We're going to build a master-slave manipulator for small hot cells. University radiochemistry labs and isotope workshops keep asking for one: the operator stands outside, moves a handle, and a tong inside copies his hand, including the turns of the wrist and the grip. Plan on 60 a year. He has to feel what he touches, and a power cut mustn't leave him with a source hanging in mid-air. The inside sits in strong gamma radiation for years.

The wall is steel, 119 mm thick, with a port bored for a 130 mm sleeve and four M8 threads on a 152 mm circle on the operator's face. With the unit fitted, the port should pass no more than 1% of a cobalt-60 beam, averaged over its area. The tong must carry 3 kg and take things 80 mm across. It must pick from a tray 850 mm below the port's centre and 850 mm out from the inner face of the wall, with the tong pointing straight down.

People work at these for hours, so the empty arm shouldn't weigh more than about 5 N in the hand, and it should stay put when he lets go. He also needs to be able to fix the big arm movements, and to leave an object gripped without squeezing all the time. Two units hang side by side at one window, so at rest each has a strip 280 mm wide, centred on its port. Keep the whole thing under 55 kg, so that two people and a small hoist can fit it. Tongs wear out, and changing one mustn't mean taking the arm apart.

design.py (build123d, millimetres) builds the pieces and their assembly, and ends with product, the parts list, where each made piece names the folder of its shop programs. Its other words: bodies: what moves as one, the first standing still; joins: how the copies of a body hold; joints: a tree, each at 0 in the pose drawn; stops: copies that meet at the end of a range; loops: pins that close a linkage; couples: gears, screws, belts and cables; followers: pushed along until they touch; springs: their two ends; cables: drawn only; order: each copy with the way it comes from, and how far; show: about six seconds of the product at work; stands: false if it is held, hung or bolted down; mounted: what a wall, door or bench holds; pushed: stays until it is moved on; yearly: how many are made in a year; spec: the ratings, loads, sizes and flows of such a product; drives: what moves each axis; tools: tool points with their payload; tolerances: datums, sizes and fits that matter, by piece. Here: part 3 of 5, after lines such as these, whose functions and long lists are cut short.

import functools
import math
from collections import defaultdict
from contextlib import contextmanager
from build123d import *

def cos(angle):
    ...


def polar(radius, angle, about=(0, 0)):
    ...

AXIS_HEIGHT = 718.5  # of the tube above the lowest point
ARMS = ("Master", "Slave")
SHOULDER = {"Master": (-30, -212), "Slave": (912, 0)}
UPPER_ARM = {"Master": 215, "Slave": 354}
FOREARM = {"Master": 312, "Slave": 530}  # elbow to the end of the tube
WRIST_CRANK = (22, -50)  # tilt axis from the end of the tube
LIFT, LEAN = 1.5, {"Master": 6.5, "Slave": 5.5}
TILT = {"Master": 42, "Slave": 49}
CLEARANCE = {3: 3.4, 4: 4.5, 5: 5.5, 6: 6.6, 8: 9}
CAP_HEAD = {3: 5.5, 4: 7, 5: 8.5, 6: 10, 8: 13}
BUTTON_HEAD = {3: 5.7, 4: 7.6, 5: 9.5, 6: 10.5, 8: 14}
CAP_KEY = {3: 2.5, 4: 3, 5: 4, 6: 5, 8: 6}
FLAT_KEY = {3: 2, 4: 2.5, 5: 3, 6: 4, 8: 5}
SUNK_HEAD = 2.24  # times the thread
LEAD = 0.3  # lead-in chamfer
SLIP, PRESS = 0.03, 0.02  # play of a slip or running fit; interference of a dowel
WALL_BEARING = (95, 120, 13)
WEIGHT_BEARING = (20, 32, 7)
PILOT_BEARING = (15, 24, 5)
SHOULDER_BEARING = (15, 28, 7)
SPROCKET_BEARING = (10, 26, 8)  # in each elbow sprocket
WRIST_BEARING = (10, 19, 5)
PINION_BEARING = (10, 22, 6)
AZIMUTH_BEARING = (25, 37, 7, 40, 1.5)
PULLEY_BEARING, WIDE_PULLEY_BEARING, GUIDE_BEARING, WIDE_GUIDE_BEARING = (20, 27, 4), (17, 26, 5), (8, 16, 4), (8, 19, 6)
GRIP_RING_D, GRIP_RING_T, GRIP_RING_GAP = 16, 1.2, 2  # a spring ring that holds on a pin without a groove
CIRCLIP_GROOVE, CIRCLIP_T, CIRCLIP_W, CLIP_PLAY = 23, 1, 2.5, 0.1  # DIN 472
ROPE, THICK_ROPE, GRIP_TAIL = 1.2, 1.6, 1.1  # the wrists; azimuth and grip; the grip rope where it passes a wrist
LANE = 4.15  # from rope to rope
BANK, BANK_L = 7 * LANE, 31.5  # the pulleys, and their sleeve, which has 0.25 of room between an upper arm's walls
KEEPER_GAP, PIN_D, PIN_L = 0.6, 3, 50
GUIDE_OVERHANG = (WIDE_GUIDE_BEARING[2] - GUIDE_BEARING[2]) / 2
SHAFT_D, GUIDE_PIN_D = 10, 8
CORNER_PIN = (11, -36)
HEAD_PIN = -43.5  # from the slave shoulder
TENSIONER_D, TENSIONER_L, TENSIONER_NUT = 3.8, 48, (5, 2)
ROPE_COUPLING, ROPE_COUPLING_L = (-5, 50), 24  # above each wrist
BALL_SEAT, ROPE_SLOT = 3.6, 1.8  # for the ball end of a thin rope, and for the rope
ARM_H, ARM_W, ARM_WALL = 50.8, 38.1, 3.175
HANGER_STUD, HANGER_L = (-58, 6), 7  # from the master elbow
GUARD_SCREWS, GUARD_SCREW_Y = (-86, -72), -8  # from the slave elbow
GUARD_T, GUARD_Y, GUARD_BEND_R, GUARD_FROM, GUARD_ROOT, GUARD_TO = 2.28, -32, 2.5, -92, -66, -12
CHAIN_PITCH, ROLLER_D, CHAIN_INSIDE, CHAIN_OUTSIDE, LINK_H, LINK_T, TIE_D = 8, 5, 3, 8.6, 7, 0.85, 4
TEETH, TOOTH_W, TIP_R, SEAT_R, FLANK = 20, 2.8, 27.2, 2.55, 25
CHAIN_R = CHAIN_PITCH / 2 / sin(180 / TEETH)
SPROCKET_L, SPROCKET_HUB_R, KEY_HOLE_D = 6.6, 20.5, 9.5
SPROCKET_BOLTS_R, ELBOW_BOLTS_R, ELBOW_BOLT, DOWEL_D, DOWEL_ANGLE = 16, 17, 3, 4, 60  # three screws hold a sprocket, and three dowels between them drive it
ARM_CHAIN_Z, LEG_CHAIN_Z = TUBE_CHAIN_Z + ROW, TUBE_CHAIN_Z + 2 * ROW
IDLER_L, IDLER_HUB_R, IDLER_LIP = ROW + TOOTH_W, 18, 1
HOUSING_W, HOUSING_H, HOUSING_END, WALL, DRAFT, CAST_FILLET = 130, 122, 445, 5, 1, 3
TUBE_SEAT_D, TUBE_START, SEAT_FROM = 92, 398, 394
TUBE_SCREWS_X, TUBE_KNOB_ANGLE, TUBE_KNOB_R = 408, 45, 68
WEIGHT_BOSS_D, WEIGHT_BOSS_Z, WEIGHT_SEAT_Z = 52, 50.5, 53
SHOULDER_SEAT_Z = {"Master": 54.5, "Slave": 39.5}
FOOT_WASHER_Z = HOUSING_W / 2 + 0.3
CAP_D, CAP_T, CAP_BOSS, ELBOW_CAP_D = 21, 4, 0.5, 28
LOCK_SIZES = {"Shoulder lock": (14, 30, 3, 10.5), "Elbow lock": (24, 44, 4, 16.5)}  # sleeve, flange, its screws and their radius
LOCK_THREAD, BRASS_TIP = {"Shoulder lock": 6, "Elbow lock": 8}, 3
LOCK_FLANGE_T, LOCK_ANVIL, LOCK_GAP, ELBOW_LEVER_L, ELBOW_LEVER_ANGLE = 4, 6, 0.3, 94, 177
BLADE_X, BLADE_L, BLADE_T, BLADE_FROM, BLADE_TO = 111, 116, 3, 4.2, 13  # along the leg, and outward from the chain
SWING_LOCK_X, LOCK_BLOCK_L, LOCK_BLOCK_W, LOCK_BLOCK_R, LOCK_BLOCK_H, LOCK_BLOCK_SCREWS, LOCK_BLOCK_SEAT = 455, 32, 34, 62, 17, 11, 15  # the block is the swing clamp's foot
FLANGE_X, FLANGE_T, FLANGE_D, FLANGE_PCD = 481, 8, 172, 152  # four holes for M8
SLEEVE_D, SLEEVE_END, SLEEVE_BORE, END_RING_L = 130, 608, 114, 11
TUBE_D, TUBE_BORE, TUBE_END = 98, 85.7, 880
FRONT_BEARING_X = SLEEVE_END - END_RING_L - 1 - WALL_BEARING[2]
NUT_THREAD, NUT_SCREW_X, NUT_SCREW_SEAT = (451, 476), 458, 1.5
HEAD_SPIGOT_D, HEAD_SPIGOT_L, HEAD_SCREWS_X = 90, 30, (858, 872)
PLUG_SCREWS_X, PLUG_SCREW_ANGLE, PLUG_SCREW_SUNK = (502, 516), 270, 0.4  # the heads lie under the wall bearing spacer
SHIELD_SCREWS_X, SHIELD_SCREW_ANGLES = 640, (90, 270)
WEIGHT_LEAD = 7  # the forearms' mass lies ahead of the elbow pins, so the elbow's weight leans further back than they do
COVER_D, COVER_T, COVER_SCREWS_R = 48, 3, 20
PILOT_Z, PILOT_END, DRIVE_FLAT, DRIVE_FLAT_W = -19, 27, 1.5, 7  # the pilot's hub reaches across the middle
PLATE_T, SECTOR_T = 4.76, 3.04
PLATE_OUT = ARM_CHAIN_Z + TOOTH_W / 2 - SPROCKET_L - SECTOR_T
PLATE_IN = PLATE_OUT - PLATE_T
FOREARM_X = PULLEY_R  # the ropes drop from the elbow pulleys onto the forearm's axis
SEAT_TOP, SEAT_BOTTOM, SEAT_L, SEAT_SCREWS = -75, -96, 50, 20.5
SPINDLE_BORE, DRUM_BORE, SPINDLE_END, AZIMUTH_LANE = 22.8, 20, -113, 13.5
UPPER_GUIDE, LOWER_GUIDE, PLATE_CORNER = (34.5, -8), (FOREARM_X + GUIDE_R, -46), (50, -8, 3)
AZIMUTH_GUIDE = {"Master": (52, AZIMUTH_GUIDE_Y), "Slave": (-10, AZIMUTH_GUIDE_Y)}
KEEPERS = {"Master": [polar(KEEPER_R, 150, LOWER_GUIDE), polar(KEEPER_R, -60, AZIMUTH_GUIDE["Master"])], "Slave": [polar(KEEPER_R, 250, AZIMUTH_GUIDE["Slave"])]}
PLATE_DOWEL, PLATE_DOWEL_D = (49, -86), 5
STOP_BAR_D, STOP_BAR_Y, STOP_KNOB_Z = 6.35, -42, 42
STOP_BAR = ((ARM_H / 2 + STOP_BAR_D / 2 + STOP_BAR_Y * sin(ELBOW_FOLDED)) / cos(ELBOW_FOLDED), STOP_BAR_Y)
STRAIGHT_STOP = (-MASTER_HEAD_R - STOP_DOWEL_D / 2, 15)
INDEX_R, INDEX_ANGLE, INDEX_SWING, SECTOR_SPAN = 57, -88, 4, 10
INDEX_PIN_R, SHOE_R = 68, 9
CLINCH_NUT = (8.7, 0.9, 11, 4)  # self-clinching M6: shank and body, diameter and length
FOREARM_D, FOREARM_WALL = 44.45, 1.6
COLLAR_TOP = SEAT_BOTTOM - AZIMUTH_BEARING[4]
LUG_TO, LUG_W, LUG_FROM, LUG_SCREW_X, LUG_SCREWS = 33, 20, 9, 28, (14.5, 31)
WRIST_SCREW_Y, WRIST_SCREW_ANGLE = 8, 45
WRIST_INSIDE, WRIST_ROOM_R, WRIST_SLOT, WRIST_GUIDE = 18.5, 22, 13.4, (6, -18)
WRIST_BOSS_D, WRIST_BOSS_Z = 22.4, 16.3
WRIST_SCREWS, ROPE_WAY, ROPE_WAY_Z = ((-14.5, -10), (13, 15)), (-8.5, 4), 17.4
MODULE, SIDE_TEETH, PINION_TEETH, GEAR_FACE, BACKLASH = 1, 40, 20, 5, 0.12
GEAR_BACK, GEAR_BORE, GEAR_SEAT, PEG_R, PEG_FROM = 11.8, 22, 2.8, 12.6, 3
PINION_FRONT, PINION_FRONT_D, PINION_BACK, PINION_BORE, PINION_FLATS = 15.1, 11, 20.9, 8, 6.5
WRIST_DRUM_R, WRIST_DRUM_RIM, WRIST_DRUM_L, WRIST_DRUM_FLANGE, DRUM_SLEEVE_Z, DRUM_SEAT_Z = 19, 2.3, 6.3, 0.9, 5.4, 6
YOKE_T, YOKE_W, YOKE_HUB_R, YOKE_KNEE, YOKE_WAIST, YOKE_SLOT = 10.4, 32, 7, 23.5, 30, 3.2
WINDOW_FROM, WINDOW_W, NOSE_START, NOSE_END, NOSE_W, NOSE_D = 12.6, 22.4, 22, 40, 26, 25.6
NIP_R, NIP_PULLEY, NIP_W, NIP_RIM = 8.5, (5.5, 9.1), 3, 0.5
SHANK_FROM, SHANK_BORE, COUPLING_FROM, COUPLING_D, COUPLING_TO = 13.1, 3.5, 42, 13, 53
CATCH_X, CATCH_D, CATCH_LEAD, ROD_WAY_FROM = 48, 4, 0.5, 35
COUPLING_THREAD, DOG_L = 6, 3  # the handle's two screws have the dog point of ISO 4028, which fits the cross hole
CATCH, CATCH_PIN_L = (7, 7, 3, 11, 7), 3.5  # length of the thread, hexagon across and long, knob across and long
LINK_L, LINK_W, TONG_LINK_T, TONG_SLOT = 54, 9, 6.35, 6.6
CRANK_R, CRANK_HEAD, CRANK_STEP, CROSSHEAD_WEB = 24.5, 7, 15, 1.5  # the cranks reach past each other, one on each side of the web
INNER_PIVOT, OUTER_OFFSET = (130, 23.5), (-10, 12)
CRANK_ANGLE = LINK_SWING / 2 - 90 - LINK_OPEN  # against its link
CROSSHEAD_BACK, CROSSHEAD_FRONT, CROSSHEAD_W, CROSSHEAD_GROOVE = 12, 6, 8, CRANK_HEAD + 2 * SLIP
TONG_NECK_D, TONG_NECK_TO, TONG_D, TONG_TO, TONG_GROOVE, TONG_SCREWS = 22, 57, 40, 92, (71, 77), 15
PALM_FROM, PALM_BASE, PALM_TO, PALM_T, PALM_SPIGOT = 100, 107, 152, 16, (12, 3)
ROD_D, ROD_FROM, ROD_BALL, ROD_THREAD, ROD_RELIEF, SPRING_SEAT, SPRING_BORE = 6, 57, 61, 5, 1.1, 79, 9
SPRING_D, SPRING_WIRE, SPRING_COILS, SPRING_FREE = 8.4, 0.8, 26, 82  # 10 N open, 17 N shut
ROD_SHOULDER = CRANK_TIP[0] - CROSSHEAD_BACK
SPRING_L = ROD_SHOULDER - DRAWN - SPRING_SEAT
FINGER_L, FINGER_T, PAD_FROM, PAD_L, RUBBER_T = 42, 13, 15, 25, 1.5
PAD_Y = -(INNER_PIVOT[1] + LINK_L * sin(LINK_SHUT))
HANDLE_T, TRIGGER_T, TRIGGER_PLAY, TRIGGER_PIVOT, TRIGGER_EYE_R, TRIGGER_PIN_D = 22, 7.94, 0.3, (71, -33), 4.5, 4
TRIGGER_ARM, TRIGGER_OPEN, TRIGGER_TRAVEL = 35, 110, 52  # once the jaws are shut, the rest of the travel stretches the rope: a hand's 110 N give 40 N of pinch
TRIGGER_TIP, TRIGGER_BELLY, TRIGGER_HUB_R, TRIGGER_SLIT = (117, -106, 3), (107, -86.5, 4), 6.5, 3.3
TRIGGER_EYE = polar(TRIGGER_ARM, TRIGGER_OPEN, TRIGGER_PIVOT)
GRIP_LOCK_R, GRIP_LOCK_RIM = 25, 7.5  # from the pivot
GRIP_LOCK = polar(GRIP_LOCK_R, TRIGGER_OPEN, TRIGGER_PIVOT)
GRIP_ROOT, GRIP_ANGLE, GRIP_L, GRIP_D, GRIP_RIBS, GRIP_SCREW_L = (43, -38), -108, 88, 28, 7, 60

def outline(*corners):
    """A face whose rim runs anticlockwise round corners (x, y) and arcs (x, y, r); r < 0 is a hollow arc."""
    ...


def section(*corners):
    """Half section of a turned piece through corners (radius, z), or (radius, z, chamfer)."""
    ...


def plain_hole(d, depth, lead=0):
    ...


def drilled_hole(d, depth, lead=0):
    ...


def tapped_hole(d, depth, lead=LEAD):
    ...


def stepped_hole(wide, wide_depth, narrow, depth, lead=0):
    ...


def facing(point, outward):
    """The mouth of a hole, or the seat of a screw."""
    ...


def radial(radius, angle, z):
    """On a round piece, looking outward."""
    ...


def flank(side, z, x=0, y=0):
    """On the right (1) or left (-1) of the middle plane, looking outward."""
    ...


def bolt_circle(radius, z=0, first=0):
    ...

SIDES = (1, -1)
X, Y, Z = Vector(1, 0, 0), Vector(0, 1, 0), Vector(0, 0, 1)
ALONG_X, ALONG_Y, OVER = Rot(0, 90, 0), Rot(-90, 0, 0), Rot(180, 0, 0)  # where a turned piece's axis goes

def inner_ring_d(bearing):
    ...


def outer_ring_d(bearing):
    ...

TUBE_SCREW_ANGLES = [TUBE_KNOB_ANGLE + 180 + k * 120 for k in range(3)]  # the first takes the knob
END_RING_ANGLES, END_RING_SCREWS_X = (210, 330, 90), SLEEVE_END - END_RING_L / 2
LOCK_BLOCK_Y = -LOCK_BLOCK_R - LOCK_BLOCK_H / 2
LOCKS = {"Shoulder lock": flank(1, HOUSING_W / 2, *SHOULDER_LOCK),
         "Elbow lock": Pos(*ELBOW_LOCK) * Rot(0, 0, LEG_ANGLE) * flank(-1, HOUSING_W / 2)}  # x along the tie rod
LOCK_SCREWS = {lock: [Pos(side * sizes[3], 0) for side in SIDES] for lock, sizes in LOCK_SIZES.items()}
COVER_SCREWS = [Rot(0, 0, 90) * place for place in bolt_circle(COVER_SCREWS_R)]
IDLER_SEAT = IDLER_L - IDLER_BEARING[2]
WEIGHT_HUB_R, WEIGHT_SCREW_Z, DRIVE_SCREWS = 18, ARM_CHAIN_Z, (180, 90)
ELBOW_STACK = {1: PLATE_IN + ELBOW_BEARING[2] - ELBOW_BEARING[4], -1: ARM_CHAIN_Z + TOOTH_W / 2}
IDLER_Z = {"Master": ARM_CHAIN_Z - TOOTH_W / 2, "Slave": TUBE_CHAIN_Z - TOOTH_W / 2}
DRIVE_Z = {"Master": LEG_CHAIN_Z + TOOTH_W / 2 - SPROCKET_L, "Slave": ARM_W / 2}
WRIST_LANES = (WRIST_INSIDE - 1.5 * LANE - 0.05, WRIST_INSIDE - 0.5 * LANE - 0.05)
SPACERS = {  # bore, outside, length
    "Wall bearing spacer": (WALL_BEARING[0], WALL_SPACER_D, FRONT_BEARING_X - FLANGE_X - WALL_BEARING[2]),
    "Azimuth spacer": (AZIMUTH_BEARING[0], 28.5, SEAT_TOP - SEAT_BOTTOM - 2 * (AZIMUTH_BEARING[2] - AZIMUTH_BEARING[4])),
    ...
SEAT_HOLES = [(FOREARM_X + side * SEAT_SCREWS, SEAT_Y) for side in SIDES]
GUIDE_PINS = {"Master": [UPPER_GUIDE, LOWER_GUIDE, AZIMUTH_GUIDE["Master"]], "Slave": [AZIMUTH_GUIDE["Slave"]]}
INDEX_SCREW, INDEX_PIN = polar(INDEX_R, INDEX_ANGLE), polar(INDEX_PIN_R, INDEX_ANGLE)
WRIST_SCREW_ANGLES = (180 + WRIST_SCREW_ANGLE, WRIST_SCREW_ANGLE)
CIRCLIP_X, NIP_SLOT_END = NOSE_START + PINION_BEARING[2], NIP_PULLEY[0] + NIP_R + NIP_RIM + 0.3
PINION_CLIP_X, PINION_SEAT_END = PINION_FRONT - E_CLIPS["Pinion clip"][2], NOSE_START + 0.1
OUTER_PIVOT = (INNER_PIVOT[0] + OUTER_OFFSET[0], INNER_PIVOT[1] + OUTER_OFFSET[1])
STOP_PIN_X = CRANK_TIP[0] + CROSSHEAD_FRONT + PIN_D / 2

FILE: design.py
def make_tong_coupling():
    """Socket for the shank and guide of the pull rod; z from the tilt axis. To change the tong, its jaws are held shut and its two catches drawn:
    it slides off the shank, and the rope's ball comes sideways out of the pull rod's tail."""
    r, neck, spigot = TONG_D / 2, TONG_NECK_D / 2, PALM_SPIGOT[0] / 2 - SLIP
    with BuildPart() as part:
        revolve(section((0, COUPLING_FROM), (neck, COUPLING_FROM, 1), (neck, TONG_NECK_TO), (r, TONG_NECK_TO, 1.5), (r, TONG_GROOVE[0]), (r - 2, TONG_GROOVE[0]),
                        (r - 2, TONG_GROOVE[1]), (r, TONG_GROOVE[1]), (r, TONG_TO, 1), (8, TONG_TO), (8, PALM_FROM), (spigot, PALM_FROM),
                        (spigot, PALM_FROM + PALM_SPIGOT[1] - 0.3, LEAD), (0, PALM_FROM + PALM_SPIGOT[1] - 0.3)), Axis.Z)
        with Locations(Pos(0, 0, COUPLING_FROM) * OVER):
            add(stepped_hole(COUPLING_D, COUPLING_TO - COUPLING_FROM, ROD_D + SLIP, PALM_FROM - COUPLING_FROM, 0.5), mode=Mode.SUBTRACT)
        with Locations((0, 0, PALM_BASE)):
            add(plain_hole(SPRING_BORE, PALM_BASE - SPRING_SEAT), mode=Mode.SUBTRACT)
        with Locations(*[flank(-1, -TONG_NECK_TO, side * TONG_SCREWS) for side in SIDES]):
            add(plain_hole(CLEARANCE[3], TONG_TO - TONG_NECK_TO), mode=Mode.SUBTRACT)
        with Locations(*[radial(neck, angle, CATCH_X) for angle in (0, 180)]):
            add(plain_hole(6, 7), mode=Mode.SUBTRACT)
    return part.part


def make_palm():
    half = [(PALM_TO - 4, 12, 4), (*INNER_PIVOT, 8), (*OUTER_PIVOT, 5.5), (PALM_FROM + 2, 19, 2)]
    with BuildPart() as part:
        extrude(outline(*half, *[(x, -y, r) for x, y, r in half[::-1]]), amount=PALM_T / 2, both=True)
        with Locations((PALM_BASE + 30, 0)):
            Box(60, 100, TONG_SLOT, mode=Mode.SUBTRACT)
        with Locations(facing((PALM_FROM, 0, 0), -X)):
            add(stepped_hole(*PALM_SPIGOT, SPRING_BORE, ROD_SHOULDER - PALM_FROM + 0.5, LEAD), mode=Mode.SUBTRACT)
        with Locations(*[facing((PALM_FROM, side * TONG_SCREWS, 0), -X) for side in SIDES]):
            add(plain_hole(3, PALM_BASE - PALM_FROM, LEAD), mode=Mode.SUBTRACT)
        with Locations((STOP_PIN_X, 0, PALM_T / 2), *[(x, side * y, PALM_T / 2) for x, y in (INNER_PIVOT, OUTER_PIVOT) for side in SIDES]):
            add(plain_hole(PIN_D - PRESS, PALM_T, LEAD), mode=Mode.SUBTRACT)
    return part.part


def link(rim):
    with BuildPart() as part:
        extrude(rim, amount=TONG_LINK_T / 2, both=True)
        with Locations((0, 0, TONG_LINK_T / 2), (LINK_L, 0, TONG_LINK_T / 2)):
            add(plain_hole(PIN_D + SLIP, TONG_LINK_T), mode=Mode.SUBTRACT)
    return part.part


def make_outer_link():
    return link(outline((0, 0, LINK_W / 2), (LINK_L, 0, LINK_W / 2)))


CRANK_FACE = CROSSHEAD_WEB / 2 + 0.1


def make_crank_link():
    """Its round-headed crank is thinned, and sits in a groove of the crosshead."""
    neck = [(*polar(side * 4.8, CRANK_ANGLE + 90, polar(CRANK_R - 4.7, CRANK_ANGLE)), -3) for side in SIDES]
    with BuildPart() as part:
        add(link(outline((LINK_L, 0, LINK_W / 2), (0, 0, LINK_W / 2), neck[1], (*polar(CRANK_R, CRANK_ANGLE), CRANK_HEAD / 2), neck[0], (14, -8.5, -4))))
        with Locations((0, -CRANK_STEP, CRANK_FACE)):
            Box(LINK_L, CRANK_R, TONG_LINK_T, align=(Align.CENTER, Align.MAX, Align.MAX), mode=Mode.SUBTRACT)
    return part.part


def make_crosshead():
    with BuildPart() as part:
        with Locations((-CROSSHEAD_BACK, 0)):
            Box(CROSSHEAD_BACK + CROSSHEAD_FRONT, CROSSHEAD_W, TONG_LINK_T, align=(Align.MIN, Align.CENTER, Align.CENTER))
        with Locations(*[(0, 0, side * (CROSSHEAD_WEB + TONG_LINK_T) / 2) for side in SIDES]):
            Box(CROSSHEAD_GROOVE, CROSSHEAD_W, TONG_LINK_T, mode=Mode.SUBTRACT)
        with Locations(facing((-CROSSHEAD_BACK, 0, 0), -X)):
            add(tapped_hole(3, ROD_THREAD + 1, 0.2), mode=Mode.SUBTRACT)
    return part.part


ROD_POCKET_FLOOR = -BALL_SEAT / 2
ROD_POCKET = Plane.YZ.offset(ROD_POCKET_FLOOR) * Pos(0, ROD_BALL) * (Circle(BALL_SEAT / 2) + Rectangle(ROPE_SLOT, ROD_BALL - ROD_FROM + 2, align=(Align.CENTER, Align.MAX)))


def pull_rod_blank():
    shoulder, r = ROD_SHOULDER, ROD_D / 2
    with BuildPart() as part:
        revolve(section((0, ROD_FROM), (r, ROD_FROM, LEAD), (r, shoulder), (1.15, shoulder), (1.15, shoulder + ROD_RELIEF), (1.5, shoulder + ROD_RELIEF),
                        (1.5, shoulder + ROD_THREAD, 0.4), (0, shoulder + ROD_THREAD)), Axis.Z)
    return part.part


def make_pull_rod():
    """The grip rope's ball lies, and swivels, in a slit pocket in its tail; the bore round the rod keeps it there. z from the tilt axis"""
    with BuildPart() as part:
        add(pull_rod_blank())
        extrude(ROD_POCKET, amount=ROD_D, dir=X, mode=Mode.SUBTRACT)
    return part.part


def make_tong_spring():
    with BuildPart() as part:
        with BuildSketch():
            Circle(SPRING_D / 2)
            Circle(SPRING_D / 2 - SPRING_WIRE, mode=Mode.SUBTRACT)
        extrude(amount=SPRING_L)
    return part.part


FINGER_SLOT_ANGLE, FINGER_SLOT_DEPTH = math.degrees(math.atan2(OUTER_OFFSET[1], OUTER_OFFSET[0])) - 90, 5.5


def make_finger():
    """From the pin of the crank link."""
    face = PAD_Y + RUBBER_T
    with BuildPart() as part:
        extrude(outline((*OUTER_OFFSET, 5), (0, 0, 5), (PAD_FROM - 1, face + 3, 3), (FINGER_L - 2, face + 2, 2), (3, 7, 7)), amount=FINGER_T / 2, both=True)
        with Locations(Rot(0, 0, FINGER_SLOT_ANGLE) * Pos(FINGER_SLOT_DEPTH - 15, 0)):
            Box(30, 80, TONG_SLOT, mode=Mode.SUBTRACT)
        with Locations((0, 0, FINGER_T / 2), (*OUTER_OFFSET, FINGER_T / 2)):
            add(plain_hole(PIN_D - PRESS, FINGER_T, LEAD), mode=Mode.SUBTRACT)
    return part.part

def make_jaw_pad():
    with BuildPart() as part:
        with BuildSketch():
            RectangleRounded(PAD_L, FINGER_T, 1.5)
        extrude(amount=RUBBER_T)
    return part.part


# ==== Handle; x from the tilt axis

RIB_GROOVE_R, RIB_GROOVE = 2.5, 1.2
GRIP_RIBS_Z = [26 + 8 * k for k in range(GRIP_RIBS)]
GRIP_HEAD_D, GRIP_HEAD_L, GRIP_THREAD = 32, 15, 10
GRIP_SEAT = GRIP_SCREW_L - GRIP_THREAD - 1.6  # under the washer
TRIGGER_FLOOR = TRIGGER_EYE[0] - TRIGGER_EYE_R
TRIGGER_SLOT = TRIGGER_T + 2 * TRIGGER_PLAY


def make_handle_body():
    """Its left cheek runs on as a sector: the grip lock clamps the trigger to it, and the slot's end limits the pull on the rope."""
    slot = [polar(GRIP_LOCK_R, TRIGGER_OPEN - turn, TRIGGER_PIVOT) for turn in (-1, TRIGGER_TRAVEL / 2, TRIGGER_TRAVEL)]
    seat = [polar(across, GRIP_ANGLE + 90, GRIP_ROOT) for across in (-13, GRIP_HEAD_D / 2 + 1)]
    with BuildPart() as part:
        extrude(outline((60, 2, 4), (COUPLING_FROM + 5, 6, 5), (COUPLING_FROM - 5, -13, -5), (34, -26, 3), seat[0],
                        (*polar(3.5, GRIP_ANGLE, polar(-2.5, GRIP_ANGLE + 90, seat[1])), -3.5), (67, -52, 3), (68, -47, 6), (*TRIGGER_PIVOT, 5.5)), amount=HANDLE_T / 2, both=True)
        extrude(outline((*TRIGGER_PIVOT, 5), (*slot[-1], GRIP_LOCK_RIM), (60, 2, 4)), amount=HANDLE_T / 2, dir=-Z)
        with Locations((TRIGGER_FLOOR + 20, -20)):
            Box(40, 100, TRIGGER_SLOT, mode=Mode.SUBTRACT)
        with BuildSketch():
            SlotArc(Edge.make_three_point_arc(*slot), CLEARANCE[5])
        extrude(amount=HANDLE_T / 2, dir=-Z, mode=Mode.SUBTRACT)
        with Locations(facing((COUPLING_FROM, 0, 0), -X)):
            add(stepped_hole(COUPLING_D, COUPLING_TO - COUPLING_FROM, 5.2, TRIGGER_FLOOR - COUPLING_FROM + 1, 0.5), mode=Mode.SUBTRACT)
        with Locations(facing((*GRIP_ROOT, 0), (*polar(1, GRIP_ANGLE), 0))):
            add(tapped_hole(6, GRIP_THREAD + 2), mode=Mode.SUBTRACT)
        with Locations(flank(1, HANDLE_T / 2, *TRIGGER_PIVOT)):
            add(plain_hole(TRIGGER_PIN_D - PRESS, HANDLE_T, LEAD), mode=Mode.SUBTRACT)
        with Locations(*[flank(side, HANDLE_T / 2, CATCH_X) for side in SIDES]):
            add(plain_hole(COUPLING_THREAD, 8, LEAD), mode=Mode.SUBTRACT)
    return part.part


def make_grip():
    """Ribbed, on a screw sunk in its butt; z from the handle body."""
    r, head = GRIP_D / 2, GRIP_HEAD_D / 2
    with BuildPart() as part:
        revolve(section((0, 0), (head, 0, 1), (head, GRIP_HEAD_L), (r, GRIP_HEAD_L + 5), (r, GRIP_L, 3), (0, GRIP_L)), Axis.Z)
        with Locations(*[(0, 0, z) for z in GRIP_RIBS_Z]):
            Torus(r - RIB_GROOVE + RIB_GROOVE_R, RIB_GROOVE_R, mode=Mode.SUBTRACT)
        with Locations((0, 0, GRIP_L)):
            add(stepped_hole(13, GRIP_L - GRIP_SEAT, CLEARANCE[6], GRIP_L), mode=Mode.SUBTRACT)
    return part.part


EYE = Pos(*TRIGGER_EYE) * Rot(0, 0, TRIGGER_TRAVEL / 2)  # x along the rope at half travel


def trigger_blank():
    hub = (*TRIGGER_PIVOT, TRIGGER_HUB_R)
    with BuildPart() as part:
        extrude(outline((*TRIGGER_EYE, TRIGGER_EYE_R), hub, TRIGGER_TIP, TRIGGER_BELLY, (*polar(TRIGGER_HUB_R + 20, 22, TRIGGER_PIVOT), -20)), amount=TRIGGER_T / 2, both=True)
        with Locations((*TRIGGER_PIVOT, TRIGGER_T / 2)):
            add(plain_hole(TRIGGER_PIN_D + SLIP, TRIGGER_T), mode=Mode.SUBTRACT)
        with Locations((*GRIP_LOCK, TRIGGER_T / 2)):
            add(plain_hole(5, TRIGGER_T), mode=Mode.SUBTRACT)
        with Locations(EYE * facing((TRIGGER_EYE_R + 2, 0, 0), X)):
            add(drilled_hole(BALL_SEAT, TRIGGER_EYE_R + 2.8), mode=Mode.SUBTRACT)
    return part.part


def make_trigger():
    """Squeezed toward the grip, its short arm draws the grip rope. The rope is laid in through a slit, and its ball end swivels in the eye."""
    with BuildPart() as part:
        add(trigger_blank())
        with Locations(EYE * Pos(0, -TRIGGER_SLIT)):
            Box(4 * TRIGGER_EYE_R, 2 * TRIGGER_EYE_R, ROPE_SLOT, align=(Align.CENTER, Align.MIN, Align.CENTER), mode=Mode.SUBTRACT)
    return part.part


# ==== Bought parts

def shank_corners(d, length):
    return [(0, -length), (d / 2, -length, 0.1 * d)]


def dog_corners(d, length):
    return [(0, -length), (CATCH_D / 2, -length, LEAD), (CATCH_D / 2, DOG_L - length), (d / 2, DOG_L - length + (d - CATCH_D) / 2)]


def with_socket(profile, top, key, depth):
    with BuildPart() as part:
        revolve(profile, Axis.Z)
        with BuildSketch(Plane.XY.offset(top)):
            RegularPolygon(key / 2, 6, major_radius=False)
        extrude(amount=-depth, mode=Mode.SUBTRACT)
    return part.part


def make_cap_screw(d, length):
    head = CAP_HEAD[d] / 2
    return with_socket(section(*shank_corners(d, length), (d / 2, 0), (head, 0), (head, d, 0.1 * d), (0, d)), d, CAP_KEY[d], 0.55 * d)


def make_button_screw(d, length):
    head, high = BUTTON_HEAD[d] / 2, 0.55 * d
    return with_socket(section(*shank_corners(d, length), (d / 2, 0), (head, 0), (head, 0.15 * high), (0.8 * head, 0.65 * high), (0.45 * head, high), (0, high)), high, FLAT_KEY[d], 0.35 * d)


def make_sunk_screw(d, length):
    head = SUNK_HEAD * d / 2
    return with_socket(section(*shank_corners(d, length), (d / 2, d / 2 - head), (head, 0), (0, 0)), 0, FLAT_KEY[d], 0.4 * d)


def make_set_screw(d, length, tip=shank_corners):
    return with_socket(section(*tip(d, length), (d / 2, 0), (0, 0)), 0, d / 2, 0.4 * d)


def make_washer(bore, outside, thickness):
    with BuildPart() as part:
        revolve(section((bore / 2, 0), (outside / 2, 0), (outside / 2, thickness), (bore / 2, thickness)), Axis.Z)
    return part.part


def make_dowel(d, length):
    with BuildPart() as part:
        revolve(section((0, 0), (d / 2, 0, 0.1 * d), (d / 2, length, 0.1 * d), (0, length)), Axis.Z)
    return part.part


def make_nut(d, flats, height, depth):
    with BuildPart() as part:
        with BuildSketch():
            RegularPolygon(flats / 2, 6, major_radius=False)
        extrude(amount=height)
        revolve(section((0, 0), (flats / 2, 0), (0.6 * flats, 0.06 * flats), (0.6 * flats, height - 0.08 * flats), (0.47 * flats, height), (0, height)), Axis.Z, mode=Mode.INTERSECT)
        with Locations(OVER):
            add(plain_hole(d, depth), mode=Mode.SUBTRACT)
    return part.part


def make_clinch_nut():
    shank, shank_l, body, body_l = CLINCH_NUT
    with BuildPart() as part:
        revolve(section((3, -shank_l), (shank / 2, -shank_l), (shank / 2, 0), (body / 2, 0), (body / 2, body_l), (3, body_l)), Axis.Z)
    return part.part


def make_e_clip(groove, outside, thickness):
    with BuildPart() as part:
        with BuildSketch():
            Circle(outside / 2)
            Circle(groove / 2, mode=Mode.SUBTRACT)
            Rectangle(outside, 0.87 * groove, align=(Align.MIN, Align.CENTER), mode=Mode.SUBTRACT)
        extrude(amount=thickness)
    return part.part


def spring_ring(outside, bore, gap, thickness):
    """Drawn as fitted. Its eyes are left off"""
    with BuildPart() as part:
        with BuildSketch():
            Circle(outside / 2)
            Circle(bore / 2, mode=Mode.SUBTRACT)
            Rectangle(outside, gap, align=(Align.MIN, Align.CENTER), mode=Mode.SUBTRACT)
        extrude(amount=thickness)
    return part.part


def make_circlip():
    return spring_ring(CIRCLIP_GROOVE, CIRCLIP_GROOVE - 2 * CIRCLIP_W, 2 * CIRCLIP_W, CIRCLIP_T)


def make_grip_ring():
    return spring_ring(GRIP_RING_D, SHAFT_D, GRIP_RING_GAP, GRIP_RING_T)


def make_inner_ring(bearing):
    """A flanged bearing has the underside of its flange at z = 0."""
    low = bearing[4] - bearing[2] if len(bearing) > 3 else 0
    high = low + bearing[2]
    with BuildPart() as part:
        revolve(section((bearing[0] / 2, low), (inner_ring_d(bearing) / 2, low), (inner_ring_d(bearing) / 2, high), (bearing[0] / 2, high)), Axis.Z)
    return part.part


def make_outer_ring(bearing):
    """With its balls and seals."""
    outside, width, inside, land = bearing[1] / 2, bearing[2], inner_ring_d(bearing) / 2 + 0.05, outer_ring_d(bearing) / 2
    top = bearing[4] if len(bearing) > 3 else width
    rim = [(outside, 0), (bearing[3] / 2, 0), (bearing[3] / 2, top)] if len(bearing) > 3 else [(outside, top)]
    with BuildPart() as part:
        revolve(section((inside, top - width + 0.3), (land, top - width + 0.3), (land, top - width), (outside, top - width), *rim, (land, top), (land, top - 0.3), (inside, top - 0.3)), Axis.Z)
    return part.part


def make_pulley_bearing(bearing):
    """Both rings and the shim that makes up the lane are drawn as one"""
    bore, inner, outside, w = bearing[0] / 2, inner_ring_d(bearing) / 2, bearing[1] / 2, bearing[2] / 2
    end = w + (LANE - GUIDE_BEARING[2]) / 2
    with BuildPart() as part:
        revolve(section((bore, -end), (inner, -end), (inner, -w), (outside, -w), (outside, w), (inner, w), (inner, end), (bore, end)), Axis.Z)
    return part.part


def make_outer_pulley_bearing():
    """z from the middle of its lane. Its shim is wide enough to bear on the next inner ring. Both rings and the shim are drawn as one"""
    bore, shim, outside = WIDE_PULLEY_BEARING[0] / 2, inner_ring_d(PULLEY_BEARING) / 2, WIDE_PULLEY_BEARING[1] / 2
    back = LANE / 2 - PULLEY_BEARING[2]
    front = back + WIDE_PULLEY_BEARING[2]
    with BuildPart() as part:
        revolve(section((bore, -LANE / 2), (shim, -LANE / 2), (shim, back), (outside, back, LEAD), (outside, front, LEAD), (bore, front, LEAD)), Axis.Z)
    return part.part


def bevel_gear(teeth, mate, back, first_gap):
    """Straight bevel about z, its cone's apex at the origin."""
    r, z = MODULE * teeth / 2, MODULE * mate / 2
    cone, small = math.hypot(r, z), 1 - GEAR_FACE / math.hypot(r, z)
    outward, virtual = Vector(z / cone, 0, -r / cone), r * cone / z

    def on_back_cone(height, across=0):
        return Vector(r, across, z) + outward * height

    def involute(radius):
        angle = math.acos(min(1, virtual * cos(20) / radius))
        return math.tan(angle) - angle

    def flank_point(height, side):
        radius = virtual + height
        half = (math.pi * MODULE + BACKLASH) / 4 / virtual - involute(virtual) + involute(radius)
        return on_back_cone(radius * math.cos(half) - virtual, side * radius * math.sin(half))

    def gap(size):
        flanks = [[flank_point(h * MODULE, side) * size for h in (-1.25, 0, 1.15)] for side in SIDES]
        return Wire([Edge.make_three_point_arc(*flanks[0]), Edge.make_line(flanks[0][2], flanks[1][2]),
                     Edge.make_three_point_arc(*flanks[1][::-1]), Edge.make_line(flanks[1][0], flanks[0][0])])

    tip, heel, toe = on_back_cone(MODULE), on_back_cone((z - back) * cone / r), on_back_cone(-1.9 * MODULE) * small
    with BuildPart() as part:
        revolve(section((0, toe.Z), (toe.X, toe.Z), (tip.X * small, tip.Z * small), (tip.X, tip.Z), (heel.X, heel.Z), (0, back)), Axis.Z)
        with PolarLocations(0, teeth, first_gap):
            add(Solid.make_loft([gap(small - 0.03), gap(1.03)], ruled=True), mode=Mode.SUBTRACT)
    return part.part


def make_side_bevel():
    """A ring, with a keyway for its drum's peg."""
    with BuildPart() as part:
        add(bevel_gear(SIDE_TEETH, PINION_TEETH, GEAR_BACK, 0))
        with BuildSketch():
            Circle(GEAR_BORE / 2)
            with Locations((-PEG_R / 2, 0)):
                SlotCenterToCenter(PEG_R, PIN_D + SLIP)
        extrude(amount=GEAR_BACK, mode=Mode.SUBTRACT)
    return part.part


def make_pinion():
    """Its bore has two flats."""
    front, hub = PINION_FRONT_D / 2, inner_ring_d(PINION_BEARING) / 2
    with BuildPart() as part:
        add(bevel_gear(PINION_TEETH, SIDE_TEETH, PINION_BACK, 180 / PINION_TEETH))
        revolve(section((0, PINION_FRONT), (front, PINION_FRONT), (front, PINION_BACK), (hub, PINION_BACK), (hub, NOSE_START), (0, NOSE_START)), Axis.Z)
        with BuildSketch():
            Circle(PINION_BORE / 2)
            Rectangle(PINION_FLATS, PINION_BORE, mode=Mode.INTERSECT)
        extrude(amount=NOSE_START, mode=Mode.SUBTRACT)
    return part.part


def make_chain(length, angles, tails, buckle):
    """An endless run along x round two sprockets: a length of chain on each, joined by two tie rods, the lower with a turnbuckle at x = buckle.
    angles: of each sprocket's first gap against x; tails: at each sprocket, the links before and after it, anticlockwise."""
    step, plates, rollers, ends = 360 / TEETH, ([], []), [], []
    for centre, way, angle, (before, after) in zip((0, length), SIDES, angles, tails):
        spots = []
        for k in range(-before, TEETH // 2 + after + 1):
            turn = (angle + step / 2) % step - step / 2 + k * step
            beyond = min(turn, 0) + max(turn - 180, 0)
            x, y = polar(beyond / step * CHAIN_PITCH, 180 + turn - beyond, polar(CHAIN_R, 90 + turn - beyond))
            spots.append((centre + way * x, way * y))
        for k, (a, b) in enumerate(zip(spots, spots[1:])):
            heading, middle = math.degrees(math.atan2(b[1] - a[1], b[0] - a[0])), ((a[0] + b[0]) / 2, (a[1] + b[1]) / 2)
            waist = [(*polar(side * 5.9, heading + 90, middle), -3.4) for side in SIDES]
            plates[k % 2].append(outline((*a, LINK_H / 2), waist[1], (*b, LINK_H / 2), waist[0]))
        rollers += spots
        ends.append((spots[0], spots[-1]) if way > 0 else (spots[-1], spots[0]))
    with BuildPart() as part:
        with Locations(*rollers):
            Cylinder(ROLLER_D / 2, CHAIN_INSIDE + 1)
            Cylinder(1.15, CHAIN_OUTSIDE)
        for layer, faces in enumerate(plates):
            for side in SIDES:
                extrude(Pos(0, 0, side * (CHAIN_INSIDE / 2 + layer * (LINK_T + 0.1))) * Sketch(faces), amount=LINK_T, dir=Z * side)
        for (a, y), (b, _) in zip(*ends):
            with Locations(Pos((a + b) / 2, y) * ALONG_X):
                Cylinder(TIE_D / 2, b - a - 8)
            with Locations((a + 4, y), (b - 4, y)):
                Box(10, 5.5, CHAIN_INSIDE + 1.2)
        with BuildSketch(Plane.YZ.offset(buckle)):
            with Locations((-CHAIN_R, 0)):
                RegularPolygon(4, 6, major_radius=False)
        extrude(amount=12, both=True)
    return part.part


def make_rope_fitting(length):
    """Its two ends are swaged onto ropes and screwed together"""
    bore, neck, r = ROPE / 2, 1.6, TENSIONER_D / 2
    with BuildPart() as part:
        revolve(section((bore, 0), (neck, 0), (neck, 8), (r, 9), (r, length - 9), (neck, length - 8), (neck, length), (bore, length)), Axis.Z)
    return part.part


def make_rope_tensioner():
    flats, height = TENSIONER_NUT
    with BuildPart() as part:
        add(make_rope_fitting(TENSIONER_L))
        for z in (9, TENSIONER_L - 9 - height):
            with BuildSketch(Plane.XY.offset(z)):
                RegularPolygon(flats / 2, 6, major_radius=False, rotation=30)
                Circle(ROPE / 2, mode=Mode.SUBTRACT)
            extrude(amount=height)
    return part.part


def make_tong_catch():
    """A spring plunger: its knob draws the pin, and a quarter turn keeps it drawn. Body and pin are drawn as one"""
    body, flats, neck, knob_d, knob_l = CATCH
    with BuildPart() as part:
        revolve(section((0, -body - CATCH_PIN_L), (CATCH_D / 2, -body - CATCH_PIN_L, LEAD), (CATCH_D / 2, -body), (3, -body, 0.5), (3, neck),
                        (knob_d / 2, neck, 1), (knob_d / 2, neck + knob_l, 1.5), (0, neck + knob_l)), Axis.Z)
        with BuildSketch():
            RegularPolygon(flats / 2, 6, major_radius=False)
        extrude(amount=neck)
    return part.part


def make_knob(thread, stud, hub_d, hub_l, d, height, lobes, lobe_r, tip=shank_corners):
    """Its hub stands on z = 0, over a stud or, if that is negative, a tapped hole."""
    below = tip(thread, stud) + [(thread / 2, 0)] if stud > 0 else [(0, -stud), (thread / 2, -stud), (thread / 2, 0)]
    with BuildPart() as part:
        revolve(section(*below, (hub_d / 2, 0), (hub_d / 2, hub_l), (d / 2, hub_l, 0.15 * height), (d / 2, hub_l + height, 0.2 * height), (0, hub_l + height)), Axis.Z)
        with Locations((0, 0, hub_l + height / 2)):
            with PolarLocations(d / 2 + 0.55 * lobe_r, lobes):
                Cylinder(lobe_r, height, mode=Mode.SUBTRACT)
    return part.part


def make_lock_lever(d, stud, length):
    with BuildPart() as part:
        revolve(section((0, -stud), (d / 2 - 1, -stud, LEAD), (d / 2 - 1, BRASS_TIP - stud), (d / 2, BRASS_TIP - stud, 0.6), (d / 2, 0), (7, 0, 0.5), (7, 8, 1), (0, 8)), Axis.Z)
        revolve(Pos(0, 0, 4) * ALONG_X * section((0, 0), (3, 0), (3, length, 1), (0, length)), Axis((0, 0, 4), X))
    return part.part


# ==== Where each copy sits, what it moves with, and the order in which it goes in

PLACES, BODIES, JOINS, STEPS = defaultdict(list), defaultdict(list, wall=[]), [], [[]]

SIDE_VIEW = Pos(0, 0, AXIS_HEIGHT) * Plane.YZ.location
TUBE = SIDE_VIEW * ALONG_X
UPPER = {arm: SIDE_VIEW * Pos(*SHOULDER[arm]) * Rot(0, 0, LIFT) for arm in ARMS}
ARM_END = {arm: UPPER[arm] * Pos(UPPER_ARM[arm], 0) for arm in ARMS}
ELBOW = {arm: ARM_END[arm] * Rot(0, 0, LEAN[arm] - LIFT) for arm in ARMS}
SPINDLE = {arm: ELBOW[arm] * Pos(FOREARM_X, 0) * ALONG_Y for arm in ARMS}
WRIST = {arm: ELBOW[arm] * Pos(FOREARM_X, -FOREARM[arm]) for arm in ARMS}
YOKE = {arm: WRIST[arm] * Pos(*WRIST_CRANK) * Rot(0, 0, TILT[arm] - 90) for arm in ARMS}
HANDLE, TONG = YOKE["Master"], YOKE["Slave"] * Rot(90, 0, 0)
LEVER_ANGLE = {1: 180 + LIFT, -1: 90 + LEAN["Slave"] + WEIGHT_LEAD}  # opposite the upper arms, and opposite the forearms
WEIGHT_BODY = {1: "shoulder weight", -1: "elbow weight"}


def point(frame, *spot):
    return [round(v, 3) for v in (frame * Pos(*spot)).position]


def direction(frame, way=Z):
    return [round(v, 6) for v in (frame * Pos(*way)).position - frame.position]


def new_copy(piece, body, place):
    PLACES[piece].append(place)
    BODIES[body].append(f"{piece}-{len(PLACES[piece])}")
    return BODIES[body][-1]


def bring(names, frame, way=Z, travel=40):
    """A step of the order; way: where it comes from, or its moves from its place outward, in the frame."""
    how = {"path": [direction(frame, move) for move in way]} if isinstance(way, list) else {"from": direction(frame, way), "travel": travel}
    STEPS[-1].append({"put": names, **how})


def put(piece, body, place, way=Z, travel=40, pressed=None):
    name = new_copy(piece, body, place)
    bring([name], place, way, travel)
    if pressed:
        JOINS.append([name, pressed, "press"])
    return name


def put_all(piece, body, places, travel=40):
    return [put(piece, body, place, Z, travel) for place in places]


def put_bearing(kind, inner_body, outer_body, place, seat, way=Z, travel=40):
    rings = [new_copy(f"{kind} inner ring", inner_body, place), new_copy(f"{kind} outer ring", outer_body, place)]
    bring(rings, place, way, travel)
    if seat:
        JOINS.append([rings[1], seat, "press"])


@contextmanager
def aside(name, frame, way=Z, travel=60):
    """What is put inside is built aside, and then comes in as one."""
    STEPS.append([])
    yield
    steps = STEPS.pop()
    STEPS[-1].append({"group": name, "steps": steps})
    bring(["@" + name], frame, way, travel)


def put_pulley(kind, body, place, overhang=0):
    with aside(f"{kind.lower()} pulley {len(PLACES[kind + ' pulley']) + 1}", place, Z, 60):
        pulley = put(f"{kind} pulley", body, place)
        bearing = put(f"{kind} pulley bearing", body, place * Pos(0, 0, overhang), pressed=pulley, travel=10)
    return bearing


def put_bank(body, frame, way, travel=60, piece="Bank sleeve"):
    with aside(f"pulley bank {len(PLACES['Outer joint pulley']) // 2 + 1}", frame, way, travel):
        sleeve = put(piece, body, frame)
        for lane in range(-3, 4):
            if abs(lane) < 3:
                put_pulley("Joint", body, frame * Pos(0, 0, lane * LANE))
            else:
                JOINS.append([put_pulley("Outer joint", body, frame * flank(lane // 3, 3 * LANE)), sleeve, "press"])


def put_bank_pin(piece, frame, opening, reach, travel):
    """A grip ring on each side of the bank is held spread while the pin goes through. opening: the angle from which the pliers come."""
    rings = [put("Grip ring", "swing", frame * Rot(0, 0, opening) * flank(side, BANK_L / 2), X, reach) for side in SIDES]
    pin = put(piece, "swing", frame, travel=travel)
    JOINS.extend([ring, pin, "clamp"] for ring in rings)


def put_cap(piece, body, place):
    put(piece, body, place)
    put("Countersunk screw M5x12", body, place * Pos(0, 0, CAP_T))


def put_end_screw(body, place):
    put("Washer M5 large", body, place)
    put("Button screw M5x10", body, place * Pos(0, 0, WASHERS["Washer M5 large"][2]))


def fit_wall_unit():
    sleeve = put("Wall sleeve", "wall", TUBE)
    put_bearing("Wall bearing", "swing", "wall", TUBE * Pos(0, 0, FLANGE_X), sleeve, -Z)
    put("Wall bearing spacer", "swing", TUBE * Pos(0, 0, FLANGE_X + WALL_BEARING[2]), travel=130)
    put_bearing("Wall bearing", "swing", "wall", TUBE * Pos(0, 0, FRONT_BEARING_X), sleeve)
    with aside("through tube", TUBE, Z, 230):
        put("Through tube", "swing", TUBE)
        put("Shield plug", "swing", TUBE, -Z, 300)
        put_all("Countersunk screw M4x12", "swing", [TUBE * radial(WALL_BEARING[0] / 2 - PLUG_SCREW_SUNK, PLUG_SCREW_ANGLE, x) for x in PLUG_SCREWS_X])
    put("End ring", "wall", TUBE, travel=300)
    put_all("Countersunk screw M3x10", "wall", [TUBE * radial(SLEEVE_D / 2, angle, END_RING_SCREWS_X) for angle in END_RING_ANGLES])
    put("Shield collar", "swing", TUBE, travel=300)
    put_all("Set screw M6x12", "swing", [TUBE * radial(TUBE_D / 2 - NUT_SCREW_SEAT - 0.4 + 12, angle, SHIELD_SCREWS_X) for angle in SHIELD_SCREW_ANGLES])
    put("Ring nut", "swing", TUBE, -Z, 100)
    put("Set screw M6x12", "swing", TUBE * radial(WALL_BEARING[0] / 2 - NUT_SCREW_SEAT - 0.4 + 12, 90, NUT_SCREW_X))
    put("Swing clamp", "wall", SIDE_VIEW, -X, 110)
    put_all("Cap screw M5x25", "wall", [SIDE_VIEW * facing((FLANGE_X - LOCK_BLOCK_L + LOCK_BLOCK_SEAT, LOCK_BLOCK_Y, side * LOCK_BLOCK_SCREWS), -X) for side in SIDES])
    put("Swing lock knob", "swing lock", SWING_LOCK)


def fit_shoulder_head():
    frame = SIDE_VIEW * Pos(*SHOULDER["Slave"])
    with aside("shoulder head", frame, X, 50):
        put("Shoulder head", "swing", frame)
        put_bank("swing", frame * Pos(HEAD_PIN, 0), -X)
        put_bank_pin("Head pin", frame * Pos(HEAD_PIN, 0), 180, 40, 100)
    put_all("Countersunk screw M4x12", "swing", [TUBE * radial(TUBE_D / 2, angle, x) for angle in (90, 270) for x in HEAD_SCREWS_X])


def fit_weight_sprocket(side, housing):
    place = SIDE_VIEW * Rot(0, 0, LEVER_ANGLE[side]) * flank(side, 0)
    turn = place.inverse() * SIDE_VIEW
    way_in = [-Z * 6 if side < 0 else -Z * 3, *[Vector(direction(turn, move)) for move in (X * 70, Z * -side * 12, Vector(90, -150, 0))]]
    with aside(f"{WEIGHT_BODY[side]} sprocket", place, way_in):
        sprocket = put("Weight sprocket" if side < 0 else "Short weight sprocket", WEIGHT_BODY[side], place)
        if side < 0:
            put_bearing("Pilot bearing", WEIGHT_BODY[1], WEIGHT_BODY[-1], place * Pos(0, 0, PILOT_END - PILOT_BEARING[2]), sprocket, -Z)
            put("Pilot spacer", WEIGHT_BODY[1], place * Pos(0, 0, PILOT_Z + PILOT_BEARING[2]), -Z)
            put_bearing("Pilot bearing", WEIGHT_BODY[1], WEIGHT_BODY[-1], place * Pos(0, 0, PILOT_Z), sprocket, -Z)
    put_bearing("Weight bearing", WEIGHT_BODY[side], "swing", SIDE_VIEW * flank(side, WEIGHT_SEAT_Z), housing)
    cover = SIDE_VIEW * flank(side, HOUSING_W / 2)
    put("Bearing cover", "swing", cover)
    put_all("Countersunk screw M3x10", "swing", [cover * Pos(0, 0, COVER_T) * place for place in COVER_SCREWS])


def fit_housing():
    with aside("housing", SIDE_VIEW, -X, 70):
        housing = put("Housing", "swing", SIDE_VIEW)
        for side in SIDES[::-1]:
            fit_weight_sprocket(side, housing)
        for side, shaft in ((-1, "Elbow weight shaft"), (1, "Shoulder weight shaft")):
            place = SIDE_VIEW * Rot(0, 0, LEVER_ANGLE[side]) * flank(side, 0)
            put(shaft, WEIGHT_BODY[side], place, travel=110)
            put_all("Set screw M6x8", WEIGHT_BODY[side], [place * radial(WEIGHT_BEARING[0] / 2 - DRIVE_FLAT + 8, angle, WEIGHT_SCREW_Z) for angle in DRIVE_SCREWS], 12)
        corner = SIDE_VIEW * Pos(*CORNER_PIN)
        put_bank("swing", corner, Vector(*polar(1, -45)), 200)
        put_bank_pin("Corner pin", corner, -45, 200, 140)
        for side in SIDES:
            put_end_screw("swing", corner * flank(side, HOUSING_W / 2))
    put("Tube knob", "swing", TUBE * radial(TUBE_KNOB_R, TUBE_SCREW_ANGLES[0], TUBE_SCREWS_X))
    put_all("Set screw M6x12", "swing", [TUBE * radial(TUBE_SEAT_D / 2 - SLIP + 12, angle, TUBE_SCREWS_X) for angle in TUBE_SCREW_ANGLES[1:]])
    for lock, place in LOCKS.items():
        put(f"{lock} sleeve", "swing", SIDE_VIEW * place, travel=60)
        screw = "Countersunk screw M3x10" if LOCK_SIZES[lock][2] == 3 else "Countersunk screw M4x12"
        put_all(screw, "swing", [SIDE_VIEW * place * Pos(0, 0, LOCK_FLANGE_T) * spot for spot in LOCK_SCREWS[lock]])
    put("Lock blade", "swing", LEG * Pos(BLADE_X, CHAIN_R, -LEG_CHAIN_Z), X, 220)
    put("Shoulder lock knob", "shoulder lock", SHOULDER_LOCK_SCREW, travel=60)
    put("Elbow lock lever", "elbow lock", ELBOW_LOCK_SCREW)


def put_sprocket(piece, body, place, screw, dowel, through):
    """Its screws come from behind, through so much metal; its dowels reach as far."""
    sprocket, radius = put(piece, body, place), SPROCKET_BOLTS_R if piece == "Sprocket" else ELBOW_BOLTS_R
    for spot in bolt_circle(radius, max(SPROCKET_L - dowel, 0.1 - through), DOWEL_ANGLE):
        put(f"Dowel {DOWEL_D}x{dowel}", body, place * spot, pressed=sprocket)
    put_all(f"Countersunk screw {screw}", body, [place * spot * OVER for spot in bolt_circle(radius, -through)], 70)
    return sprocket


def fit_upper_arm(arm):
    frame, end, body, idler = UPPER[arm], ARM_END[arm], f"{arm.lower()} upper arm", f"{arm.lower()} idler"
    master = arm == "Master"
    way_in = Vector(*polar(1, -20)) if master else X
    with aside(body, frame, way_in, 130):
        box = put(f"{arm} upper arm", body, frame)
        if master:
            put("Shoulder hub", body, frame * Pos(0, 0, ARM_W / 2))
            put("Hanger sleeve", body, end * flank(1, ARM_W / 2, *HANGER_STUD))
            put("Cap screw M3x10", body, end * flank(1, ARM_W / 2 + HANGER_L, *HANGER_STUD))
            put("Stop dowel", body, end * flank(-1, -ARM_W / 2, *STRAIGHT_STOP), travel=50, pressed=box)
        else:
            put("Chain guard", body, end, -Z)
            put_all("Button screw M3x6", body, [end * flank(-1, ARM_W / 2 + GUARD_T, x, GUARD_SCREW_Y) for x in GUARD_SCREWS])
        put_sprocket("Sprocket", body, frame * Pos(0, 0, DRIVE_Z[arm]), *(("M4x30", 28) if master else ("M4x10", 10)), DRIVE_Z[arm] - ARM_W / 2 + ARM_WALL)
        put_bank(body, frame, -X, piece="Shoulder bank sleeve")
    bring([new_copy(f"{arm} idler spacer", body, frame * flank(-1, ARM_W / 2))], frame, way_in, 130)
    hub = frame * flank(-1, IDLER_Z[arm])
    with aside(idler, frame, [-Z * 2 * IDLER_LIP, way_in * 130]):
        sprocket = put("Idler sprocket", idler, hub)
        put_bearing("Idler bearing", body, idler, hub * Pos(0, 0, IDLER_SEAT), sprocket)
    put(f"{arm} shoulder shaft", body, frame, travel=140)
    for side, spacer in zip(SIDES, ("Foot spacer",) * 2 if master else ("Long head spacer", "Short head spacer")):
        put(spacer, body, frame * flank(side, SHOULDER_SEAT_Z[arm] - SPACERS[spacer][2]))
        put_bearing("Shoulder bearing", body, "swing", frame * flank(side, SHOULDER_SEAT_Z[arm]), "Housing-1" if master else "Shoulder head-1")
        outside = frame * flank(side, SHOULDER_SEAT_Z[arm] + SHOULDER_BEARING[2])
        if master:
            put("Foot end spacer", body, outside)
            put("Dust ring", "swing", outside, pressed="Housing-1")
            put_end_screw(body, frame * flank(side, FOOT_WASHER_Z))
        else:
            put_cap("Shoulder cap", body, outside)


def fit_guides(arm, body, frame):
    """The pins stand on the left plate and take their stacks lane by lane."""
    stack = [(-SPACERS["Middle guide spacer"][2] / 2, "Middle guide spacer", AZIMUTH_GUIDE[arm], 0)]
    for spot in GUIDE_PINS[arm]:
        put("Guide pin", body, frame * Pos(*spot), travel=60)
        put("Countersunk screw M5x12", body, frame * flank(-1, PLATE_OUT, *spot))
        if spot == AZIMUTH_GUIDE[arm]:
            spacer = "Azimuth guide spacer"
            stack += [(side * AZIMUTH_LANE, "Azimuth", spot, -side * GUIDE_OVERHANG) for side in SIDES]
        else:
            spacer = "Upper guide spacer" if spot == UPPER_GUIDE else "Lower guide spacer"
            stack += [(lane * LANE, "Guide", spot, 0) for lane in range(-2, 3)]
        if spot == UPPER_GUIDE:
            stack += [(side * 3 * LANE, "Azimuth", spot, side * GUIDE_OVERHANG) for side in SIDES]
        stack += [(z, spacer, spot, 0) for z in (-PLATE_IN, PLATE_IN - SPACERS[spacer][2])]
    for z, piece, spot, overhang in sorted(stack):
        if piece in SPACERS:
            put(piece, body, frame * Pos(*spot, z), travel=60)
        else:
            put_pulley(piece, body, frame * Pos(*spot, z), overhang)


def put_elbow_plate(arm, side):
    body = f"{arm.lower()} elbow"
    plate = put(f"{arm} {dict(JAWS)[side]} plate", body, ELBOW[arm])
    put_bearing("Elbow bearing", f"{arm.lower()} upper arm", body, ELBOW[arm] * flank(-side, -PLATE_IN), plate)
    return plate


def put_elbow_sprocket(arm, screw, dowel, through):
    upper, body, place = f"{arm.lower()} upper arm", f"{arm.lower()} elbow", ELBOW[arm] * flank(-1, PLATE_OUT + SECTOR_T)
    sprocket = put_sprocket("Elbow sprocket", body, place, screw, dowel, through)
    put_bearing("Sprocket bearing", upper, body, place * Pos(0, 0, SPROCKET_L - SPROCKET_BEARING[2]), sprocket)

def fit_index(frame, body):
    shoe = frame * Pos(*INDEX_SCREW) * Rot(0, 0, INDEX_ANGLE) * flank(-1, PLATE_OUT + SECTOR_T)
    with aside("index sector", frame, -Z):
        put("Index sector", body, frame * Pos(0, 0, -PLATE_OUT - SECTOR_T))
        put_elbow_sprocket("Master", "M3x8", 10, SECTOR_T)
    with aside("index shoe", shoe):
        seat = put("Index shoe", body, shoe)
        put("Dowel 3x10", body, shoe * Pos(INDEX_PIN_R - INDEX_R, 0, SECTOR_T - 10), pressed=seat)
    put("Index knob", body, shoe * Pos(0, 0, SECTOR_T))


def fit_elbow(arm):
    frame, spindle, master = ELBOW[arm], SPINDLE[arm], arm == "Master"
    upper, body, forearm = (f"{arm.lower()} {link}" for link in ("upper arm", "elbow", "forearm"))
    put_bank(upper, ARM_END[arm], X)
    put_all("Shim 10x13x0.3", upper, [frame * flank(side, ARM_W / 2) for side in SIDES])
    with aside(body, frame, Vector(*polar(1, -30)), 110):
        plate = put_elbow_plate(arm, -1)
        put("Shim 10x13x1.9", upper, frame * flank(-1, ELBOW_STACK[1]))
        for spot in KEEPERS[arm]:
            put(f"Dowel {PIN_D}x{PIN_L}", body, frame * Pos(*spot, -PIN_L / 2), travel=60, pressed=plate)
        if master:
            put("Clinch nut M6", body, frame * Pos(*INDEX_SCREW, -PLATE_IN), pressed=plate)
            put(f"Dowel {PLATE_DOWEL_D}x{PIN_L}", body, frame * Pos(*PLATE_DOWEL, -PIN_L / 2), travel=60, pressed=plate)
        else:
            put("Sprocket disc", body, frame * Pos(0, 0, -PLATE_OUT - SECTOR_T), -Z)
            put_elbow_sprocket(arm, "M3x12", 14, SECTOR_T + PLATE_T)
        fit_guides(arm, body, frame)
        with aside(f"{arm.lower()} azimuth bearing", frame, -Y, 60):
            block = put("Elbow block", body, frame)
            put_bearing("Azimuth bearing", forearm, body, spindle * Pos(0, 0, SEAT_TOP), block)
            put("Azimuth spacer", forearm, spindle * Pos(0, 0, SEAT_BOTTOM + AZIMUTH_BEARING[2] - AZIMUTH_BEARING[4]), -Z)
            put_bearing("Azimuth bearing", forearm, body, spindle * Pos(0, 0, SEAT_BOTTOM) * OVER, block)
            put("Spindle", forearm, spindle * Rot(0, 0, 0 if master else 180), travel=60)
            if master:
                put("Azimuth stop", "azimuth stop", spindle, -Z)
            collar = put("Collar", forearm, spindle * Pos(0, 0, COLLAR_TOP), -Z)
            JOINS.append([collar, f"Spindle-{len(PLACES['Spindle'])}", "clamp"])
        put_all("Countersunk screw M4x12", body, [frame * flank(-1, PLATE_OUT, *spot) for spot in SEAT_HOLES])
        with aside(f"{arm.lower()} right plate", frame):
            put_elbow_plate(arm, 1)
        put_all("Countersunk screw M4x12", body, [frame * flank(1, PLATE_OUT, *spot) for spot in SEAT_HOLES])
        put_all("Countersunk screw M5x12", body, [frame * flank(1, PLATE_OUT, *spot) for spot in GUIDE_PINS[arm]])
        if master:
            fit_index(frame, body)
            put("Stop bar", body, frame * Pos(*STOP_BAR), travel=70)
            put("Stop bar knob", body, frame * Pos(*STOP_BAR, STOP_KNOB_Z))
    put("Elbow pin", upper, frame, travel=80)
    for side, cap in zip(SIDES, ("Elbow cap", "Shaft cap")):
        put_cap(cap, upper, frame * flank(side, ELBOW_STACK[side]))
    tube = put(f"{arm} forearm", forearm, spindle * Pos(0, 0, -FOREARM[arm]), -Z)
    JOINS.append([collar, tube, "clamp"])
    put_all("Cap screw M4x16", forearm, [spindle * facing((-LUG_SCREW_X, LUG_W / 2 - 4, COLLAR_TOP - z), Y) for z in LUG_SCREWS])


def fit_differential(arm):
    frame, yoke_body, hand = YOKE[arm], f"{arm.lower()} yoke", "handle" if arm == "Master" else "tong"
    shank = frame * ALONG_X
    yoke = put("Yoke", yoke_body, frame)
    put_bearing("Pinion bearing", hand, yoke_body, shank * Pos(0, 0, NOSE_START), yoke)
    put("Circlip", yoke_body, shank * Pos(0, 0, CIRCLIP_X))
    put("Shank spacer", hand, shank * Pos(0, 0, CIRCLIP_X))
    put_bearing("Shank bearing", hand, yoke_body, shank * Pos(0, 0, NOSE_END), yoke)
    put("Pinion", hand, shank, -X, 30)
    put("Shank", hand, shank)
    put("Pinion clip", hand, shank * Pos(0, 0, PINION_CLIP_X), -X)
    for side in SIDES:
        pin = frame * Pos(NIP_PULLEY[0], side * NIP_PULLEY[1])
        put("Yoke pulley", yoke_body, pin, Y * side)
        put("Dowel 3x10", yoke_body, pin * Pos(0, 0, -5), pressed=yoke)
    for side, word in JAWS:
        gear_body, hub = f"{arm.lower()} {word} bevel", frame * flank(side, 0)
        put("Shim 10x13x0.8", yoke_body, hub * Pos(0, 0, YOKE_T / 2))
        with aside(gear_body, hub):
            drum = put("Wrist drum", gear_body, hub)
            put("Side bevel", gear_body, hub, -Z, pressed=drum)
            put("Drum peg", gear_body, hub * Pos(-PEG_R, 0, PEG_FROM), -Z, pressed=drum)
            for k in range(2):
                put_bearing("Wrist bearing", yoke_body, gear_body, hub * Pos(0, 0, DRUM_SEAT_Z + k * WRIST_BEARING[2]), drum)
        put("Shim 10x13x0.3", yoke_body, hub * Pos(0, 0, DRUM_SEAT_Z + 2 * WRIST_BEARING[2]))
        if arm == "Master":
            put("Felt washer", gear_body, hub * Pos(0, 0, GEAR_BACK + WRIST_DRUM_L))


def fit_wrist(arm):
    frame, body, yoke_body = WRIST[arm], f"{arm.lower()} forearm", f"{arm.lower()} yoke"
    put("Rope coupling", body, frame * Pos(*ROPE_COUPLING) * ALONG_Y, -Z, 90)  # comes in on its rope, which is threaded while the wrist is open
    with aside(f"{arm.lower()} wrist", frame, -Y, 40):
        half = put("Left wrist half", body, frame)
        put_bearing("Wrist bearing", yoke_body, body, frame * flank(-1, WRIST_BOSS_Z, *WRIST_CRANK), half, -Z)
        pin = frame * Pos(*WRIST_GUIDE)
        put("Wrist guide pin", body, pin)
        for z in (-WRIST_LANES[1], -WRIST_LANES[0], 0, *WRIST_LANES):
            if 0 <= z <= WRIST_LANES[0]:
                put("Wrist guide spacer", body, pin * Pos(0, 0, z - WRIST_LANES[0] + LANE / 2), travel=50)
            put_pulley("Guide", body, pin * Pos(0, 0, z))
        with aside(f"{arm.lower()} differential", frame):
            fit_differential(arm)
        with aside(f"{arm.lower()} wrist lid", frame):
            half = put("Right wrist half", body, frame)
            put_bearing("Wrist bearing", yoke_body, body, frame * flank(1, WRIST_BOSS_Z, *WRIST_CRANK), half, -Z)
        put_all("Cap screw M3x16", body, [frame * flank(-1, 10, *spot) for spot in WRIST_SCREWS])
    put_all("Button screw M3x6", body, [frame * ALONG_Y * radial(FOREARM_D / 2, angle, WRIST_SCREW_Y) for angle in WRIST_SCREW_ANGLES])


def fit_handle():
    grip = HANDLE * facing((*GRIP_ROOT, 0), (*polar(1, GRIP_ANGLE), 0))
    with aside("handle", HANDLE, X):
        body = put("Handle body", "handle", HANDLE)
        put("Trigger", "trigger", TRIGGER, X)
        put("Dowel 4x22", "handle", HANDLE * Pos(*TRIGGER_PIVOT, -HANDLE_T / 2), pressed=body)
        put("Grip", "handle", grip)
        put("Washer M6", "handle", grip * Pos(0, 0, GRIP_SEAT), travel=50)
        put("Cap screw M6x60", "handle", grip * Pos(0, 0, GRIP_SCREW_L - GRIP_THREAD), travel=110)
    for side, screw in zip(SIDES, ("Coupling screw", "Dog point set screw")):
        put(screw, "handle", HANDLE * flank(side, COUPLING_D / 2 - SLIP - CATCH_LEAD - DOG_L + COUPLING_STUD, CATCH_X))
    put("Grip lock knob", "grip lock", GRIP_LOCK_SCREW)
